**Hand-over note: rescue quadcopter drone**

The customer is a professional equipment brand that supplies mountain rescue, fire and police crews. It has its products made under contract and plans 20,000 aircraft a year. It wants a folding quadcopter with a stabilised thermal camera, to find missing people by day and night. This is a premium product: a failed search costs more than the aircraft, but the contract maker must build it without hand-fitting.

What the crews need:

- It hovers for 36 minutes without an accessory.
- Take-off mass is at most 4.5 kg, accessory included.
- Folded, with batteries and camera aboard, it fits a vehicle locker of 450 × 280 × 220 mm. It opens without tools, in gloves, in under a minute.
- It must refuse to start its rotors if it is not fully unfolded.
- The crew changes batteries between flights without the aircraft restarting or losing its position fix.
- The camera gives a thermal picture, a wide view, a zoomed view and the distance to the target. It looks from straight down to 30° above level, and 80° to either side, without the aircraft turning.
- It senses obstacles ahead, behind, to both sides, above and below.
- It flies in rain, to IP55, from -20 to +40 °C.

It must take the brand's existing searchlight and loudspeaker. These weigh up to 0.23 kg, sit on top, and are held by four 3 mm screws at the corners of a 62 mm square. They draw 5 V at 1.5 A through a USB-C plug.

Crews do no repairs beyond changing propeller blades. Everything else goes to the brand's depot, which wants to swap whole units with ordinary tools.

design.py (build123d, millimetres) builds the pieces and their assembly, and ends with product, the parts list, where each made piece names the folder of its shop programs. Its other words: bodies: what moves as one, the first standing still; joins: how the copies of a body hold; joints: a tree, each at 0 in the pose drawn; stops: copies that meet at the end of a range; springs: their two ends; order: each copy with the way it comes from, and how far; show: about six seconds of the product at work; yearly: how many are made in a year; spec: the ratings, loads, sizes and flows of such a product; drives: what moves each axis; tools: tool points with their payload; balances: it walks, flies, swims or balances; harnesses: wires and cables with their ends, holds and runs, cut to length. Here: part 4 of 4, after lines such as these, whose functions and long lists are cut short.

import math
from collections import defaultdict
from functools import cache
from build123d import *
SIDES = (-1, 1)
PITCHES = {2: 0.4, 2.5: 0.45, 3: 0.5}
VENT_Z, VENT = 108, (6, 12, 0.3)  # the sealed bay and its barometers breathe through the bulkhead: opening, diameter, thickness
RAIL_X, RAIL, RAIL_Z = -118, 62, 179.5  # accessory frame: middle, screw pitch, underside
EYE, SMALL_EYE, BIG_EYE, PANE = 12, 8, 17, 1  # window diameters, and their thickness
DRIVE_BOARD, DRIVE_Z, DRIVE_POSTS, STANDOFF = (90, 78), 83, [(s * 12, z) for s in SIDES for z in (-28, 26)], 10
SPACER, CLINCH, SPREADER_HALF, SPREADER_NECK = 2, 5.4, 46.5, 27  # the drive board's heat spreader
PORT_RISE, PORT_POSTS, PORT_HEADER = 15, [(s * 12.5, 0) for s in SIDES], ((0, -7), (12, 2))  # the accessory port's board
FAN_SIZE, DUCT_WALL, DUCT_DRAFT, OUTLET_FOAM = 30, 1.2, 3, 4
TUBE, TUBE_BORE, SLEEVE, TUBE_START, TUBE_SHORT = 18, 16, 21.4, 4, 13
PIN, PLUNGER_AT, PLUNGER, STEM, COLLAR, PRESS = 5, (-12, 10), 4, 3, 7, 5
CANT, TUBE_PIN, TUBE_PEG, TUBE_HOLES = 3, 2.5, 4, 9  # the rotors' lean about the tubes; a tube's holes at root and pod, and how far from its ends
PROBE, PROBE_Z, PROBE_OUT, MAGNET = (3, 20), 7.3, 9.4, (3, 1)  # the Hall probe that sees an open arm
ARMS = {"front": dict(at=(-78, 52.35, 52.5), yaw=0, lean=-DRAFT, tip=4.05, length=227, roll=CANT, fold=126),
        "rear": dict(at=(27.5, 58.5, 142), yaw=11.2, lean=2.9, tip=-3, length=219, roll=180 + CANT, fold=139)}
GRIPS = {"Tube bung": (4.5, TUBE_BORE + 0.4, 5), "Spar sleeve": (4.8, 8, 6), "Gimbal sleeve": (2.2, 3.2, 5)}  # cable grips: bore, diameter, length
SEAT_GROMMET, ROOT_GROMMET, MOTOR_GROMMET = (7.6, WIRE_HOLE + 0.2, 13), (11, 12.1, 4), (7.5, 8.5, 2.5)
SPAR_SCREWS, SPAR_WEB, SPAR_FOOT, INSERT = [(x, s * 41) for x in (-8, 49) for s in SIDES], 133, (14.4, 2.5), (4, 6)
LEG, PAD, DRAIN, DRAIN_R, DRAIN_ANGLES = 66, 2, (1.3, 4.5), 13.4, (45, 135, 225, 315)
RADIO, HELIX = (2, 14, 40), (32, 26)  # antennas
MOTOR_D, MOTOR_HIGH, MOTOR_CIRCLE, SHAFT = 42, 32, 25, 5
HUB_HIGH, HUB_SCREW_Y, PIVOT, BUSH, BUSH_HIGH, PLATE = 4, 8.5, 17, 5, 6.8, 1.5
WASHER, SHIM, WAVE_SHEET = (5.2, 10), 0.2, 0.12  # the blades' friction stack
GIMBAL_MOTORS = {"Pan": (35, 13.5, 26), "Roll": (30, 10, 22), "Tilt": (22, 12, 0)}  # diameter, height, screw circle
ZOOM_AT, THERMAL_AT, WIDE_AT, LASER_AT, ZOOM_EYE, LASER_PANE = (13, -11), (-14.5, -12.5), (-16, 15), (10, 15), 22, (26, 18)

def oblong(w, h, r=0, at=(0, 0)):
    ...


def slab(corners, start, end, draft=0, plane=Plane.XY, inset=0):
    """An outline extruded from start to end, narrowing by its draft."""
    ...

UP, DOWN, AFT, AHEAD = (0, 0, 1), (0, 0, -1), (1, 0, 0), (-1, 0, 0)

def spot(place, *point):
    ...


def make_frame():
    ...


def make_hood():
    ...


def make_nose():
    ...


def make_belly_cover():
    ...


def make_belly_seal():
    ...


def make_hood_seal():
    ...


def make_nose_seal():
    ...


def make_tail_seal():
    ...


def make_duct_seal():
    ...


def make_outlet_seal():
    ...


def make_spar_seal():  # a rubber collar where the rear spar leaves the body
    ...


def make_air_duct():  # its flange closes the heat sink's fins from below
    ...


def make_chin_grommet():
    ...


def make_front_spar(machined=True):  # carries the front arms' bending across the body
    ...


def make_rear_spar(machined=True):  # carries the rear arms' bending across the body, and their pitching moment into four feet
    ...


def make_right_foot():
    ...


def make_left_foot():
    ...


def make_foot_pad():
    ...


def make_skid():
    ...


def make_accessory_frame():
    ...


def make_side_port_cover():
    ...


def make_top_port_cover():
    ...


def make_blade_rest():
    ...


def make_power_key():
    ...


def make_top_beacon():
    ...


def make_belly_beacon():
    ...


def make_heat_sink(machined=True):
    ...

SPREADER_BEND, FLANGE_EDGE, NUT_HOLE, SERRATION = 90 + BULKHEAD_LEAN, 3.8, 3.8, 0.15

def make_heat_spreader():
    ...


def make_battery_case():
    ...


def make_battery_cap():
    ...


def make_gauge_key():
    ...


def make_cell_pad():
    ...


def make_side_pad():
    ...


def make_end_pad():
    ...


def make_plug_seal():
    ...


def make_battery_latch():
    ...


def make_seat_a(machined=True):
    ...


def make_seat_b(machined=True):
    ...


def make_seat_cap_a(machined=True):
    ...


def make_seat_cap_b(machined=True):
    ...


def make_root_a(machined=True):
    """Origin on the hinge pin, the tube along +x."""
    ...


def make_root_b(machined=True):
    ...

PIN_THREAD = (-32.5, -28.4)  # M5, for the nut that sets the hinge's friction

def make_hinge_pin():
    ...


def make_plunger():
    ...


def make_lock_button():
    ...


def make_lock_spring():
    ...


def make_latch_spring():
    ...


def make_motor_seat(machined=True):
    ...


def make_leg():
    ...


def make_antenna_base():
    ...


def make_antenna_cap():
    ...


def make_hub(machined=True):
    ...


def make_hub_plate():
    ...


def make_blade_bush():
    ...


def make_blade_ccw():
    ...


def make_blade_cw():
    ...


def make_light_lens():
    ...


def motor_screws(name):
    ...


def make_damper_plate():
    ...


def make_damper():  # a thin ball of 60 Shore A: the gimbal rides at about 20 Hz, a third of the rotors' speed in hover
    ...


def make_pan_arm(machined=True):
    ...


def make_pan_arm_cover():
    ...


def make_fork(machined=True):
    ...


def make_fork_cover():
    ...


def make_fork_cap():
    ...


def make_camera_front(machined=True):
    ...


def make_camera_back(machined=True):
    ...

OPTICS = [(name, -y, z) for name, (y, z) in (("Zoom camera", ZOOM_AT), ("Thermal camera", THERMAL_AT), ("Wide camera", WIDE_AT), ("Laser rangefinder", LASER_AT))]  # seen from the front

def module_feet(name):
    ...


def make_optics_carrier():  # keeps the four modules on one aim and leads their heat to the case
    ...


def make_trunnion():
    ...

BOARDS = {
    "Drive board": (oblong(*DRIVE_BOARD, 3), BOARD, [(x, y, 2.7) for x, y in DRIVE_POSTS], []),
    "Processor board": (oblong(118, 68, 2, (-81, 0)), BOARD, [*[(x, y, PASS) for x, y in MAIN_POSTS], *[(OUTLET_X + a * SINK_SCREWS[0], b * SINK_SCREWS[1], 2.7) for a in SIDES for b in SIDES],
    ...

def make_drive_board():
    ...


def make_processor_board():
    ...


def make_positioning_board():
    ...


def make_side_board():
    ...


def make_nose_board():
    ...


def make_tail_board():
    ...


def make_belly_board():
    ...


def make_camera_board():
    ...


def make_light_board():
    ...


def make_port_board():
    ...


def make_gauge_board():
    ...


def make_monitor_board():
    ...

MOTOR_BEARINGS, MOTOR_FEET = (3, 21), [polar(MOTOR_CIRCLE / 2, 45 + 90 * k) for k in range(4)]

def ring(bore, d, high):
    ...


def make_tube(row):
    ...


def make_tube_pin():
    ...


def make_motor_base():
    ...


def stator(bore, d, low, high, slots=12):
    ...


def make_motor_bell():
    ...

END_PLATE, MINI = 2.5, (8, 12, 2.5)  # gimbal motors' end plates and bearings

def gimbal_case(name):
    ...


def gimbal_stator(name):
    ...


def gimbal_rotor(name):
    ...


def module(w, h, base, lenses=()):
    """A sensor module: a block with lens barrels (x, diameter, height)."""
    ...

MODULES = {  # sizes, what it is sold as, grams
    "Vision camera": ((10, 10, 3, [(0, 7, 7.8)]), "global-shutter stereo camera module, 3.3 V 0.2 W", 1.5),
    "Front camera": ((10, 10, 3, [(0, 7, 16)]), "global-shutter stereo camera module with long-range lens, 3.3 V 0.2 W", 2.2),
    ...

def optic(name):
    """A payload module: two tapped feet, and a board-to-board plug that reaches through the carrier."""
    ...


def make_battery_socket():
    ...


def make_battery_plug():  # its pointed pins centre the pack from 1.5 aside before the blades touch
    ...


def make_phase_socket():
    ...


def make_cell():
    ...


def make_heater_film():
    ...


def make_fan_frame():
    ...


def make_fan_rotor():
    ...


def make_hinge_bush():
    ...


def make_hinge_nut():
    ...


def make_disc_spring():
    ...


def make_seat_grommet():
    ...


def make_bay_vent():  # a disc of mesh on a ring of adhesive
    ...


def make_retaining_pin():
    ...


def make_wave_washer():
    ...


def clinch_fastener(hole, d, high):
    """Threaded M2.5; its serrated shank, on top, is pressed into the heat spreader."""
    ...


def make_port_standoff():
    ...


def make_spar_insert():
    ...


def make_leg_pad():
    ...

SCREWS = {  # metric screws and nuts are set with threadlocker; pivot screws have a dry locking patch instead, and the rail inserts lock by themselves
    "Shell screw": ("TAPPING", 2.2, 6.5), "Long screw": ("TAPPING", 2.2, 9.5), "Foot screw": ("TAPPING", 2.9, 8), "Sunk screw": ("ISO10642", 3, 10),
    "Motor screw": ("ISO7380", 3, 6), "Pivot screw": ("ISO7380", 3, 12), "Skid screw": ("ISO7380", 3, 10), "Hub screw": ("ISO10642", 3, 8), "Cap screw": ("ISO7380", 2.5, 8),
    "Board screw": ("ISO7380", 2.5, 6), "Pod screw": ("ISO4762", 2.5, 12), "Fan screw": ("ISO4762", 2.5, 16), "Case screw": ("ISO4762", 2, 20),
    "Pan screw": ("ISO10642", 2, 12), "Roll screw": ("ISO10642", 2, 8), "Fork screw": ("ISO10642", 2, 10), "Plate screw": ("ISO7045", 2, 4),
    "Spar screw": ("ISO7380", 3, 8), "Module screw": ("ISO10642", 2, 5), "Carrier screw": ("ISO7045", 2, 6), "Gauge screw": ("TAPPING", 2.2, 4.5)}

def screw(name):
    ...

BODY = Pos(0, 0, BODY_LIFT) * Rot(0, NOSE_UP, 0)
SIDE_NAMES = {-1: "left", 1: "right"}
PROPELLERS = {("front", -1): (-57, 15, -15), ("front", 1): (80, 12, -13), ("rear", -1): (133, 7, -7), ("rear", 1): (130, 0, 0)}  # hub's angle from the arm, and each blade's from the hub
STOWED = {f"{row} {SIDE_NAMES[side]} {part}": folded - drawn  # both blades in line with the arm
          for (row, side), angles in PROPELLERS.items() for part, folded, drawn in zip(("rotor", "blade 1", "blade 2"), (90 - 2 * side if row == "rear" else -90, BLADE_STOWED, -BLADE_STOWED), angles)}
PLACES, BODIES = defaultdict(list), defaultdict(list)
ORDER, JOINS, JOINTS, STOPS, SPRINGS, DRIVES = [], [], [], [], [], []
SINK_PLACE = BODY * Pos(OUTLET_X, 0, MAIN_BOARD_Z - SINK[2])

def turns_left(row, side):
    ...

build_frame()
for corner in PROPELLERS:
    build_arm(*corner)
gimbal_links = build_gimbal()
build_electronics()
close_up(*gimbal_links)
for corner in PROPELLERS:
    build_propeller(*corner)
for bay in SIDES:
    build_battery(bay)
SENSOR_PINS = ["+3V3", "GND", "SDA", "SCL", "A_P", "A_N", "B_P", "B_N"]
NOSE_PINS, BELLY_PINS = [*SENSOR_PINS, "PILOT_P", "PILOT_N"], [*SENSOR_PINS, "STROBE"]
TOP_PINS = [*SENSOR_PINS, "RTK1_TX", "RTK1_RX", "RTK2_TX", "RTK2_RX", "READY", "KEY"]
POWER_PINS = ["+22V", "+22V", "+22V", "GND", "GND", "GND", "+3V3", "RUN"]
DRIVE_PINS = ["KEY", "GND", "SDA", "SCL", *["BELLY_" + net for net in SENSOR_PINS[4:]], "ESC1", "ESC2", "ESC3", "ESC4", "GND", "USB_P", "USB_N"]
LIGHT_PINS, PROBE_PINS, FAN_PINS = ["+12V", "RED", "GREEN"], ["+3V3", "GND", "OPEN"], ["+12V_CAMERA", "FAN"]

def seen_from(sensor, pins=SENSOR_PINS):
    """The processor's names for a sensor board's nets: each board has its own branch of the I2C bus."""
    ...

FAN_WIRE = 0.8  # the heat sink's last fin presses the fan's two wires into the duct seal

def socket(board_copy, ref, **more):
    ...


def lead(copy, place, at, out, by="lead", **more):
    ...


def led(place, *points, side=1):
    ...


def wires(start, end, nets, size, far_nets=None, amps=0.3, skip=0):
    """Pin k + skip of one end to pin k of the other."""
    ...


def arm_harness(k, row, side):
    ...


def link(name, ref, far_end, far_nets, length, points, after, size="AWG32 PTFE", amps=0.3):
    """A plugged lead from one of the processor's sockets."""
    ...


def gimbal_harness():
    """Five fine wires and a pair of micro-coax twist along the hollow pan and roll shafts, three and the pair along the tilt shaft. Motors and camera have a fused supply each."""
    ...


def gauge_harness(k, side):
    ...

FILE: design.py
# Rails: two 6-cell packs (22.4 V, 30 A each, behind their monitor boards) meet through a two-way main switch each on the drive board.
#   3.3 V standby, the only rail ahead of these switches: the controller that reads the power key, precharges the bus and closes them.
#   22.4 V, 20 A in hover: four three-phase bridges, each to its rotor motor by three plugged AWG20 wires; their braking current returns to the packs.
#   12 V from the drive board: the arm lights alone, fused 0.5 A an arm.
#   22.4 V, fused 4 A, by the Supply lead to the processor board's three converters: 5 V for processor and top beacon; 3.3 V for six sensor boards;
#   12 V for gimbal motors, for camera and fan, and for the accessory port, fused 1 A each. The port's board converts its share to 5 V, 1.5 A.
# The gimbal motors carry their encoders and drivers and share one serial line. The rotors have no brake or encoder;
# they stop on a stick command, or when their ESC line falls silent.
# They start only when all four probes see their arms against the lock.
HARNESSES = [
    *[arm_harness(k, *corner) for k, corner in enumerate(PROPELLERS, 1)],
    gimbal_harness(),
    *[gauge_harness(k, side) for k, side in enumerate(SIDES, 1)],
    link("Supply", "J1", ("Drive board-1", "J7"), POWER_PINS, 50, [(-11, -22, 146), (-18, -16, 138), (-27, -10, 134)], "@processor", "AWG26 silicone", 0.9),
    link("Drive signals", "J2", ("Drive board-1", "J8"), DRIVE_PINS, 50, [(-11, 19, 146), (-18, 14, 138), (-27, 9, 134)], "@processor"),
    link("Tail sensors", "J3", ("Tail board-1", "J1"), SENSOR_PINS, 95, [(-4, -8, 148), (30, -3, 146)], "@processor"),
    link("Positioning", "J4", ("Positioning board-1", "J1"), TOP_PINS, 21, [], "@processor"),
    *[link(f"{SIDE_NAMES[s].title()} sensors", ref, (f"Side board-{k}", "J1"), SENSOR_PINS, 65, [(-103, s * 27, 158), (-93, s * 21, 155)], "@side board-2")
      for k, (s, ref) in enumerate(zip(SIDES, ("J5", "J6")), 1)],
    link("Nose sensors", "J7", ("Nose board-1", "J1"), NOSE_PINS, 22, [], "@processor"),
    {"name": "Belly sensors", "after": "@belly board-1", "ends": {"drive": socket("Drive board-1", "J9", keyed="label"), "belly": socket("Belly board-1", "J1", keyed="label")},
     "runs": [{"via": ["drive", 30, *led(BODY, (-46, 0, 58)), "belly"], "cover": "twisted"}], "wires": wires("drive", "belly", seen_from("BELLY", BELLY_PINS), "AWG32 PTFE", BELLY_PINS)},
    {"name": "Fan", "after": "Fan frame-1", "ends": {"processor": socket("Processor board-1", "J9"), "fan": lead("Fan frame-1", SINK_PLACE, (FAN_SIZE / 2, 0, -FAN_WIRE / 2), AFT, pitch=1)},
     "runs": [["fan", 22, "processor"]], "wires": wires("processor", "fan", FAN_PINS, "AWG30 silicone", amps=0.1)}]


def tube_length(row):
    return ARMS[row]["length"] - TUBE_START - TUBE_SHORT


def copies(name, shape):
    return [place * shape for place in PLACES[name]]


if __name__ == "__main__":
    assembly = Compound(children=[
        *copies("Frame", make_frame()),  # Frame
        *copies("Hood", make_hood()),  # Hood
        *copies("Nose", make_nose()),  # Nose
        *copies("Belly cover", make_belly_cover()),  # Belly cover
        *copies("Belly seal", make_belly_seal()),  # Belly seal
        *copies("Hood seal", make_hood_seal()),  # Hood seal
        *copies("Nose seal", make_nose_seal()),  # Nose seal
        *copies("Tail seal", make_tail_seal()),  # Tail seal
        *copies("Duct seal", make_duct_seal()),  # Duct seal
        *copies("Outlet seal", make_outlet_seal()),  # Outlet seal
        *copies("Spar seal", make_spar_seal()),  # Spar seal
        *copies("Air duct", make_air_duct()),  # Air duct
        *copies("Chin grommet", make_chin_grommet()),  # Chin grommet
        *copies("Front spar", make_front_spar()),  # Front spar
        *copies("Rear spar", make_rear_spar()),  # Rear spar
        *copies("Left foot", make_left_foot()),  # Left foot
        *copies("Right foot", make_right_foot()),  # Right foot
        *copies("Foot pad", make_foot_pad()),  # Foot pad
        *copies("Skid", make_skid()),  # Skid
        *copies("Accessory frame", make_accessory_frame()),  # Accessory frame
        *copies("Side port cover", make_side_port_cover()),  # Side port cover
        *copies("Top port cover", make_top_port_cover()),  # Top port cover
        *copies("Blade rest", make_blade_rest()),  # Blade rest
        *copies("Power key", make_power_key()),  # Power key
        *copies("Top beacon", make_top_beacon()),  # Top beacon
        *copies("Belly beacon", make_belly_beacon()),  # Belly beacon
        *copies("Heat sink", make_heat_sink()),  # Heat sink
        *copies("Heat spreader", make_heat_spreader()),  # Heat spreader
        *copies("Battery case", make_battery_case()),  # Battery case
        *copies("Battery cap", make_battery_cap()),  # Battery cap
        *copies("Gauge key", make_gauge_key()),  # Gauge key
        *copies("Cell pad", make_cell_pad()),  # Cell pad
        *copies("Side pad", make_side_pad()),  # Side pad
        *copies("End pad", make_end_pad()),  # End pad
        *copies("Plug seal", make_plug_seal()),  # Plug seal
        *copies("Battery latch", make_battery_latch()),  # Battery latch
        *copies("Latch spring", make_latch_spring()),  # Latch spring
        *copies("Seat A", make_seat_a()),  # Seat A
        *copies("Seat B", make_seat_b()),  # Seat B
        *copies("Seat cap A", make_seat_cap_a()),  # Seat cap A
        *copies("Seat cap B", make_seat_cap_b()),  # Seat cap B
        *copies("Root A", make_root_a()),  # Root A
        *copies("Root B", make_root_b()),  # Root B
        *copies("Hinge pin", make_hinge_pin()),  # Hinge pin
        *copies("Plunger", make_plunger()),  # Plunger
        *copies("Lock button", make_lock_button()),  # Lock button
        *copies("Lock spring", make_lock_spring()),  # Lock spring
        *copies("Motor seat", make_motor_seat()),  # Motor seat
        *copies("Leg", make_leg()),  # Leg
        *copies("Antenna base", make_antenna_base()),  # Antenna base
        *copies("Antenna cap", make_antenna_cap()),  # Antenna cap
        *copies("Front light lens", make_light_lens()),  # Front light lens
        *copies("Rear light lens", make_light_lens()),  # Rear light lens
        *copies("Hub", make_hub()),  # Hub
        *copies("Hub plate", make_hub_plate()),  # Hub plate
        *copies("Blade bush", make_blade_bush()),  # Blade bush
        *copies("Blade CCW", make_blade_ccw()),  # Blade CCW
        *copies("Blade CW", make_blade_cw()),  # Blade CW
        *copies("Damper plate", make_damper_plate()),  # Damper plate
        *copies("Damper", make_damper()),  # Damper
        *copies("Pan arm", make_pan_arm()),  # Pan arm
        *copies("Pan arm cover", make_pan_arm_cover()),  # Pan arm cover
        *copies("Fork", make_fork()),  # Fork
        *copies("Fork cover", make_fork_cover()),  # Fork cover
        *copies("Fork cap", make_fork_cap()),  # Fork cap
        *copies("Camera front", make_camera_front()),  # Camera front
        *copies("Camera back", make_camera_back()),  # Camera back
        *copies("Optics carrier", make_optics_carrier()),  # Optics carrier
        *copies("Trunnion", make_trunnion()),  # Trunnion
        *copies("Drive board", make_drive_board()),  # Drive board
        *copies("Processor board", make_processor_board()),  # Processor board
        *copies("Positioning board", make_positioning_board()),  # Positioning board
        *copies("Side board", make_side_board()),  # Side board
        *copies("Nose board", make_nose_board()),  # Nose board
        *copies("Tail board", make_tail_board()),  # Tail board
        *copies("Belly board", make_belly_board()),  # Belly board
        *copies("Camera board", make_camera_board()),  # Camera board
        *copies("Light board", make_light_board()),  # Light board
        *copies("Monitor board", make_monitor_board()),  # Monitor board
        *copies("Gauge board", make_gauge_board()),  # Gauge board
        *copies("Port board", make_port_board()),  # Port board
        *copies("Front tube", make_tube("front")),  # Front tube
        *copies("Rear tube", make_tube("rear")),  # Rear tube
        *copies("Motor base", make_motor_base()),  # Motor base
        *copies("Motor bell", make_motor_bell()),  # Motor bell
        *copies("Battery socket", make_battery_socket()),  # Battery socket
        *copies("Battery plug", make_battery_plug()),  # Battery plug
        *copies("Fan frame", make_fan_frame()),  # Fan frame
        *copies("Fan rotor", make_fan_rotor()),  # Fan rotor
        *copies("Hinge bush", make_hinge_bush()),  # Hinge bush
        *copies("Hinge nut", make_hinge_nut()),  # Hinge nut
        *copies("Disc spring", make_disc_spring()),  # Disc spring
        *copies("Seat grommet", make_seat_grommet()),  # Seat grommet
        *copies("Bay vent", make_bay_vent()),  # Bay vent
        *copies("Retaining pin", make_retaining_pin()),  # Retaining pin
        *copies("Standoff", clinch_fastener(CLINCH, CLINCH, STANDOFF - SPACER)),  # Standoff
        *copies("Clinch nut", clinch_fastener(NUT_HOLE, CLINCH, 2 * PLATE)),  # Clinch nut
        *copies("Board spacer", ring(2.7, 5, SPACER)),  # Board spacer
        *copies("Port standoff", make_port_standoff()),  # Port standoff
        *copies("Port header", module(*PORT_HEADER[1], PORT_RISE)),  # Port header
        *copies("Phase socket", make_phase_socket()),  # Phase socket
        *copies("Spar insert", make_spar_insert()),  # Spar insert
        *copies("Rail insert", make_spar_insert()),  # Rail insert
        *copies("Tube pin", make_tube_pin()),  # Tube pin
        *copies("Arm probe", ring(0, *PROBE)),  # Arm probe
        *copies("Arm magnet", ring(0, *MAGNET)),  # Arm magnet
        *copies("Leg pad", make_leg_pad()),  # Leg pad
        *copies("Cell", make_cell()),  # Cell
        *copies("Heater film", make_heater_film()),  # Heater film
        *copies("Motor stator", stator(15, 35, 10.5, 25.5)),  # Motor stator
        *copies("Motor bearing outer", ring(7.3, 11, 5)),  # Motor bearing outer
        *copies("Motor bearing inner", ring(SHAFT, 6.9, 5)),  # Motor bearing inner
        *copies("Tilt bearing outer", ring(12.6, 22, 7)),  # Tilt bearing outer
        *copies("Tilt bearing inner", ring(8, 12.5, 7)),  # Tilt bearing inner
        *copies("Wave washer", make_wave_washer()),  # Wave washer
        *copies("Shim", ring(*WASHER, SHIM)),  # Shim
        *copies("Motor grommet", ring(*MOTOR_GROMMET)),  # Motor grommet
        *copies("Retaining washer", ring(2.2, 11, 1)),  # Retaining washer
        *copies("Root grommet", ring(*ROOT_GROMMET)),  # Root grommet
        *copies("Window", ring(0, EYE, PANE)),  # Window
        *copies("Small window", ring(0, SMALL_EYE, PANE)),  # Small window
        *copies("Pilot window", ring(0, BIG_EYE, PANE)),  # Pilot window
        *copies("Germanium window", ring(0, BIG_EYE, PANE)),  # Germanium window
        *copies("Zoom window", ring(0, ZOOM_EYE, PANE)),  # Zoom window
        *copies("Laser window", slab(oblong(*LASER_PANE, 2), 0, PANE)),  # Laser window
        *copies("Radio antenna", module(*RADIO)),  # Radio antenna
        *copies("Satellite antenna", ring(0, *HELIX)),  # Satellite antenna
        *copies("Cap seal", Solid.make_torus(17.75, 0.75)),  # Cap seal
        *copies("Tube bung", ring(*GRIPS["Tube bung"])),  # Tube bung
        *copies("Spar sleeve", ring(*GRIPS["Spar sleeve"])),  # Spar sleeve
        *copies("Gimbal sleeve", ring(*GRIPS["Gimbal sleeve"])),  # Gimbal sleeve
        *copies("Pan motor case", gimbal_case("Pan")),  # Pan motor case
        *copies("Pan motor stator", gimbal_stator("Pan")),  # Pan motor stator
        *copies("Pan motor rotor", gimbal_rotor("Pan")),  # Pan motor rotor
        *copies("Pan motor bearing", ring(MINI[0] + 0.06, *MINI[1:])),  # Pan motor bearing
        *copies("Roll motor case", gimbal_case("Roll")),  # Roll motor case
        *copies("Roll motor stator", gimbal_stator("Roll")),  # Roll motor stator
        *copies("Roll motor rotor", gimbal_rotor("Roll")),  # Roll motor rotor
        *copies("Roll motor bearing", ring(MINI[0] + 0.06, *MINI[1:])),  # Roll motor bearing
        *copies("Tilt motor case", gimbal_case("Tilt")),  # Tilt motor case
        *copies("Tilt motor stator", gimbal_stator("Tilt")),  # Tilt motor stator
        *copies("Tilt motor rotor", gimbal_rotor("Tilt")),  # Tilt motor rotor
        *copies("Tilt motor bearing", ring(MINI[0] + 0.06, *MINI[1:])),  # Tilt motor bearing
        *copies("Vision camera", module(*MODULES["Vision camera"][0])),  # Vision camera
        *copies("Infrared ranger", module(*MODULES["Infrared ranger"][0])),  # Infrared ranger
        *copies("Front camera", module(*MODULES["Front camera"][0])),  # Front camera
        *copies("Front ranger", module(*MODULES["Front ranger"][0])),  # Front ranger
        *copies("Top ranger", module(*MODULES["Top ranger"][0])),  # Top ranger
        *copies("Pilot camera", module(*MODULES["Pilot camera"][0])),  # Pilot camera
        *copies("Zoom camera", optic("Zoom camera")),  # Zoom camera
        *copies("Thermal camera", optic("Thermal camera")),  # Thermal camera
        *copies("Wide camera", optic("Wide camera")),  # Wide camera
        *copies("Laser rangefinder", optic("Laser rangefinder")),  # Laser rangefinder
        *copies("Inertial module", module(*MODULES["Inertial module"][0])),  # Inertial module
        *copies("Processor", module(*MODULES["Processor"][0])),  # Processor
        *copies("Thermal pad", module(*MODULES["Thermal pad"][0])),  # Thermal pad
        *copies("Bridge pad", module(*MODULES["Bridge pad"][0])),  # Bridge pad
        *copies("Shell screw", screw("Shell screw")),  # Shell screw
        *copies("Long screw", screw("Long screw")),  # Long screw
        *copies("Foot screw", screw("Foot screw")),  # Foot screw
        *copies("Sunk screw", screw("Sunk screw")),  # Sunk screw
        *copies("Motor screw", screw("Motor screw")),  # Motor screw
        *copies("Pivot screw", screw("Pivot screw")),  # Pivot screw
        *copies("Skid screw", screw("Skid screw")),  # Skid screw
        *copies("Hub screw", screw("Hub screw")),  # Hub screw
        *copies("Cap screw", screw("Cap screw")),  # Cap screw
        *copies("Board screw", screw("Board screw")),  # Board screw
        *copies("Pod screw", screw("Pod screw")),  # Pod screw
        *copies("Fan screw", screw("Fan screw")),  # Fan screw
        *copies("Case screw", screw("Case screw")),  # Case screw
        *copies("Pan screw", screw("Pan screw")),  # Pan screw
        *copies("Roll screw", screw("Roll screw")),  # Roll screw
        *copies("Fork screw", screw("Fork screw")),  # Fork screw
        *copies("Plate screw", screw("Plate screw")),  # Plate screw
        *copies("Spar screw", screw("Spar screw")),  # Spar screw
        *copies("Module screw", screw("Module screw")),  # Module screw
        *copies("Carrier screw", screw("Carrier screw")),  # Carrier screw
        *copies("Gauge screw", screw("Gauge screw")),  # Gauge screw
    ])

CAST, SHEET = "aluminium A380", "aluminium 5052-H32"
GREY, BLACK, PAINT = "#4b4d52 plastic", "#232427 plastic", "#4b4d52 paint"
MADE = {
    "Frame": ("PA6-GF30", "#d4d5d8 plastic"),
    "Hood": ("PC-ABS", "#858a92 plastic"),
    "Nose": ("PC-ABS", "#858a92 plastic"),
    "Belly cover": ("PC-ABS", GREY),
    "Belly seal": ("foam", "black foam"),
    "Hood seal": ("foam", "black foam"),
    "Nose seal": ("foam", "black foam"),
    "Tail seal": ("foam", "black foam"),
    "Duct seal": ("foam", "black foam"),
    "Outlet seal": ("foam", "black foam"),
    "Spar seal": ("rubber EPDM", "black rubber"),
    "Air duct": ("PC-ABS", BLACK),
    "Chin grommet": ("rubber EPDM", "black rubber"),
    "Front spar": (CAST, "aluminium"),
    "Rear spar": (CAST, PAINT),
    "Left foot": ("PA6-GF30", GREY),
    "Right foot": ("PA6-GF30", GREY),
    "Foot pad": ("rubber EPDM", "black rubber"),
    "Skid": ("PA6-GF30", GREY),
    "Accessory frame": (SHEET, "black anodised"),
    "Side port cover": ("silicone", "dark grey rubber"),
    "Top port cover": ("silicone", "dark grey rubber"),
    "Blade rest": ("silicone", "black rubber"),
    "Power key": ("silicone", "#5cf0c0 rubber"),
    "Top beacon": ("PC", "clear"),
    "Belly beacon": ("PC", "clear"),
    "Heat sink": ("aluminium 6063-T6", "black anodised"),
    "Heat spreader": ("aluminium 1050-H14", "aluminium"),
    "Battery case": ("PC-ABS V0", "#d4d5d8 plastic"),
    "Battery cap": ("PC-ABS V0", GREY),
    "Gauge key": ("silicone", "#5cf0c0 rubber"),
    "Cell pad": ("foam", "black foam"),
    "Side pad": ("foam", "black foam"),
    "End pad": ("foam", "black foam"),
    "Plug seal": ("foam", "black foam"),
    "Battery latch": ("acetal (POM)", "#b8502a plastic"),
    "Latch spring": ("stainless steel 304", "stainless steel"),
    "Seat A": (CAST, PAINT),
    "Seat B": (CAST, PAINT),
    "Seat cap A": (CAST, PAINT),
    "Seat cap B": (CAST, PAINT),
    "Root A": (CAST, "#232427 paint"),
    "Root B": (CAST, "#232427 paint"),
    "Hinge pin": ("stainless steel 304", "stainless steel"),
    "Plunger": ("stainless steel 304", "stainless steel"),
    "Lock button": ("acetal (POM)", GREY),
    "Lock spring": ("stainless steel 304", "stainless steel"),
    "Motor seat": (CAST, "#232427 paint"),
    "Leg": ("PA6-GF30", BLACK),
    "Antenna base": ("PA6-GF30", BLACK),
    "Antenna cap": ("PC", BLACK),
    "Front light lens": ("PC", "#ff4038 plastic"),
    "Rear light lens": ("PC", "clear"),
    "Hub": (CAST, "#232427 paint"),
    "Hub plate": (SHEET, "black anodised"),
    "Blade bush": ("brass C360", "brass"),
    "Blade CCW": ("PA6-GF30", BLACK),
    "Blade CW": ("PA6-GF30", BLACK),
    "Damper plate": (SHEET, "black anodised"),
    "Damper": ("silicone", "grey rubber"),
    "Pan arm": (CAST, PAINT),
    "Pan arm cover": ("PC-ABS", GREY),
    "Fork": (CAST, PAINT),
    "Fork cover": ("PC-ABS", GREY),
    "Fork cap": ("PC-ABS", GREY),
    "Camera front": (CAST, PAINT),
    "Camera back": (CAST, PAINT),
    "Optics carrier": (SHEET, "aluminium"),
    "Trunnion": ("aluminium 6061-T6", "dark grey anodised"),
    **{name: ("FR4", "black") for name in BOARDS},
}


def unit(sold_as, material, finish, grams, **more):
    return {"bought": sold_as, "material": material, "finish": finish, "grams": grams, **more}


def threads(m, spots, start, end):
    return [{"male": False, "d": m, "pitch": PITCHES[m], "from": [x, y, start], "to": [x, y, end]} for x, y in spots]


OUTRUNNER = "brushless outrunner motor 3511, 350 KV, 26 V 20 A, shaft 5"
FAN = "axial fan 30 x 30 x 10 with potted brushless motor, 12 V 1 W, 7 m3/h"
PIECES = {
    **{name: {"folder": "light_lens" if "lens" in name else name.lower().replace(" ", "_"), "material": material, "finish": finish} for name, (material, finish) in MADE.items()},
    **{name: {"bought": f"{kind} {'' if kind == 'TAPPING' else 'M'}{d}x{length}"} for name, (kind, d, length) in SCREWS.items()},
    **{name: unit(sold_as, "silicone" if "pad" in name else "aluminium and glass", "black plastic", grams) for name, (_, sold_as, grams) in MODULES.items()},
    **{f"{row.title()} tube": unit(f"carbon fibre tube {TUBE} x {TUBE_BORE} x {tube_length(row)}, cross-drilled", "carbon fibre epoxy", "#cfd23c paint", 18) for row in ARMS},
    **{name: unit(f"coated optical window {d} x {PANE}", "acrylic", "#10131a plastic", round(d * d / 1000, 2))
       for name, d in (("Window", EYE), ("Small window", SMALL_EYE), ("Pilot window", BIG_EYE), ("Zoom window", ZOOM_EYE))},
    **{name: unit(f"slit rubber sleeve {bore} x {d:.2g} x {length}", "rubber EPDM", "black rubber", round((d * d - bore * bore) * length / 1100, 2)) for name, (bore, d, length) in GRIPS.items()},
    "Germanium window": unit(f"germanium window {BIG_EYE} x {PANE}", "germanium", "chrome", 1.2),
    "Laser window": unit("infrared filter window 26 x 18 x 1", "acrylic", "#2c2626 plastic", 0.6),
    "Motor base": unit(OUTRUNNER, "aluminium 7075", "black anodised", 17, threads=threads(3, MOTOR_FEET, 0, 4)),
    "Motor stator": unit(OUTRUNNER, "copper on silicon steel", "copper", 48),
    "Motor bell": unit(OUTRUNNER, "aluminium and steel", "black anodised", 41, threads=threads(3, [(0, s * HUB_SCREW_Y) for s in SIDES], MOTOR_HIGH, 27)),
    "Motor bearing outer": unit(OUTRUNNER, "stainless steel", "stainless steel", 1.3),
    "Motor bearing inner": unit(OUTRUNNER, "stainless steel", "stainless steel", 0.6),
    "Tilt bearing outer": {"bought": "BEARING 608"},
    "Tilt bearing inner": {"bought": "BEARING 608"},
    "Wave washer": unit("wave spring washer 5 x 10 x 0.12, for 5 mm shaft, 25 N", "stainless steel", "stainless steel", 0.05, flexible=True),
    "Shim": unit("shim ring 5 x 10 x 0.2", "stainless steel", "stainless steel", 0.09),
    "Seat grommet": unit("lipped cable grommet 5 x 9 x 13", "rubber EPDM", "black rubber", 0.35),
    "Bay vent": unit("self-adhesive vent {} x {} x {}, water-repellent mesh with 18 um pores, 260 rayl".format(*VENT), "polyester", "black plastic", 0.03),
    "Root grommet": unit("cable grommet bush 11 x 12 x 4", "PA6", "black plastic", 0.1),
    "Hinge nut": {"bought": "ISO4035 M5"},
    "Disc spring": unit("disc spring DIN 2093 A, 10 x 5.2 x 0.5, 325 N", "stainless steel", "stainless steel", 0.22, flexible=True),
    "Retaining pin": unit("barbed anti-drop pin for gimbal dampers", "PA6", "black plastic", 0.2),
    "Retaining washer": unit("push-on lock washer 2.2 x 11 x 1", "PA6", "black plastic", 0.1),
    "Motor grommet": unit("cable grommet bush 7.5 x 8.5 x 2.5", "PA6", "black plastic", 0.04),
    "Cap seal": {"bought": "ORING 34x1.5"},
    "Leg pad": {"bought": f"FOOT 20x{PAD}"},
    "Hinge bush": unit("flanged plain bush 5 x 7 x 5, flange 11, plastic", "filled pa6 with solid lubricant", "dark grey plastic", 0.22),
    "Standoff": unit("self-clinching standoff M2.5 x 8, threaded through, body 5.4", "steel", "zinc steel", 1.1, threads=threads(2.5, [(0, 0)], 0, STANDOFF - SPACER)),
    "Clinch nut": unit(f"miniature self-clinching nut M2.5, for a {NUT_HOLE} hole", "steel", "zinc steel", 0.3, threads=threads(2.5, [(0, 0)], 2 * PLATE, 0)),
    "Board spacer": unit(f"aluminium spacer 2.7 x 5 x {SPACER}", "aluminium", "aluminium", 0.08),
    "Port standoff": unit(f"hexagon standoff M2 x {PORT_RISE}, female-female, 4 across flats, brass", "brass", "brass", 1.4, threads=threads(2, [(0, 0)], 0, PORT_RISE)),
    "Port header": unit(f"board stacking header, 6 ways at 2 mm, {PORT_RISE} high, 2 A", "pbt and gilded copper", "black plastic", 0.8),
    "Phase socket": unit("gilded bullet socket 2 mm for boards, 25 A", "brass", "gold", 0.3),
    "Spar insert": {"bought": f"INSERT M3x{INSERT[1]}"},
    "Rail insert": unit(f"self-locking press-in insert M3 x {INSERT[1]}, for a {INSERT[0]} hole", "brass", "brass", 0.3, threads=threads(3, [(0, 0)], 0, -INSERT[1])),
    "Tube pin": unit(f"round-head grooved pin ISO 8746 {TUBE_PIN} x 3", "stainless steel", "stainless steel", 0.25),
    "Arm probe": unit("linear Hall sensor, potted probe {} x {} with three leads, 3.3 V 0.02 W".format(*PROBE), "pbt", "black plastic", 0.3),
    "Arm magnet": {"bought": "MAGNET {}x{}".format(*MAGNET)},
    "Fan frame": unit(FAN, "pbt, glass-filled", "black plastic", 5.2),
    "Fan rotor": unit(FAN, "pbt, glass-filled, on a steel ring magnet", "dark grey plastic", 3.6),
    "Battery socket": unit("blade battery socket with guide holes, 6 ways, 30 A a blade", "pbt and gilded copper", "black plastic", 6),
    "Battery plug": unit("blade battery plug with guide pins, 6 ways, 30 A a blade", "pbt and gilded copper", "black plastic", 9),
    "Cell": unit("lithium-ion pouch cell 3.73 V 5880 mAh, with tabs", "aluminium laminate", "aluminium", 101),
    "Heater film": unit("polyimide heater film 24 V 20 W with two thermistors and thermal fuse", "polyimide", "#b9772a plastic", 3),
    "Radio antenna": unit("printed dipole antenna 2.4 and 5.8 GHz with solder pads", "FR4", "black plastic", 3),
    "Satellite antenna": unit("helical RTK satellite antenna with solder pads", "ceramic and copper", "white plastic", 18),
}
for wet_screw in ("Pivot", "Skid", "Hub", "Spar", "Cap", "Pod", "Sunk", "Motor", "Case", "Pan", "Roll", "Fork", "Fan", "Board"):  # rain reaches these; their plating is passivated black
    PIECES[wet_screw + " screw"] |= {"material": "steel", "finish": "#2b2c2f zinc-nickel"}
for optic_name, *_ in OPTICS:
    PIECES[optic_name]["threads"] = threads(2, module_feet(optic_name), 0, 4)

PIECES["Hinge pin"]["threads"] = [{"male": True, "d": PIN, "pitch": 0.8, "from": [0, 0, PIN_THREAD[0]], "to": [0, 0, PIN_THREAD[1]]}]
for axis, grams in (("Pan", 38), ("Roll", 24), ("Tilt", 16)):
    size, high, circle = GIMBAL_MOTORS[axis]
    sold_as = f"hollow-shaft brushless gimbal motor {size} x {high} with stop lugs, magnetic encoder and serial driver, 12 V 0.3 A"
    holes = motor_screws(axis) if circle else []
    PIECES[axis + " motor case"] = unit(sold_as, "aluminium", PAINT, 0.3 * grams, threads=threads(2, holes, 0, END_PLATE))
    PIECES[axis + " motor rotor"] = unit(sold_as, "aluminium and steel", PAINT, 0.35 * grams, threads=threads(2, holes, high, high - END_PLATE))
    PIECES[axis + " motor stator"] = unit(sold_as, "copper on silicon steel", "copper", 0.35 * grams)
    PIECES[axis + " motor bearing"] = unit(sold_as, "stainless steel", "stainless steel", 0.7)


def rotors(turns):
    """The fan and all four rotors, each in its own sense; the rear ones hang upside down."""
    return {"fan": 360 * turns} | {f"{row} {SIDE_NAMES[side]} rotor": 360 * turns * (1 if turns_left(row, side) == (row == "front") else -1) for row, side in PROPELLERS}


PARKED = {name: angle + rotors(13).get(name, 0) for name, angle in STOWED.items()}
product = {
    "name": "Folding rescue quadcopter with thermal camera",
    "yearly": 20000,
    "pieces": PIECES,
    "bodies": dict(BODIES),
    "joins": JOINS,
    "joints": JOINTS,
    "stops": STOPS,
    "springs": SPRINGS,
    "drives": DRIVES,
    "tools": [{"on": "Accessory frame-1", "at": spot(BODY, RAIL_X, 0, RAIL_Z + PLATE), "payload_kg": 0.23}],
    "balances": True,  # it flies
    "harnesses": HARNESSES,
    "order": ORDER,
    "show": [
        {"move": {**rotors(3), "gimbal tilt": -35, "gimbal pan": 75, "gimbal roll": 25}, "seconds": 1.1, "steady": True},
        {"move": {**rotors(8), "gimbal pan": -75, "gimbal roll": -25}, "seconds": 1.6, "steady": True},
        {"move": {**rotors(11), "gimbal pan": 0, "gimbal roll": 0, "gimbal tilt": -90}, "seconds": 1, "steady": True},
        {"move": {**rotors(13), "gimbal tilt": 20}, "seconds": 0.9, "steady": True},
        {"move": {**PARKED, "gimbal tilt": 0, **{f"{row} {SIDE_NAMES[side]} lock": PRESS for row, side in PROPELLERS}}, "seconds": 0.7},
        *[{"move": {f"{row} {side} fold": ARMS[row]["fold"] for side in SIDE_NAMES.values()}, "seconds": 0.7} for row in ("rear", "front")],
        {"move": {f"front {name} rotor": PARKED[f"front {name} rotor"] + 178.5 * side for side, name in SIDE_NAMES.items()}, "seconds": 0.5}],
    # Sealant round the wires in their grommets and in the duct seal, and on the joints of pods and camera case is not drawn
    "spec": {"grams": 3770, "volts": 22.4, "watts": 440, "ip": 55, "run_hours": 0.6, "hot": {"Heater film-1": 35, "Heater film-2": 35}},
}
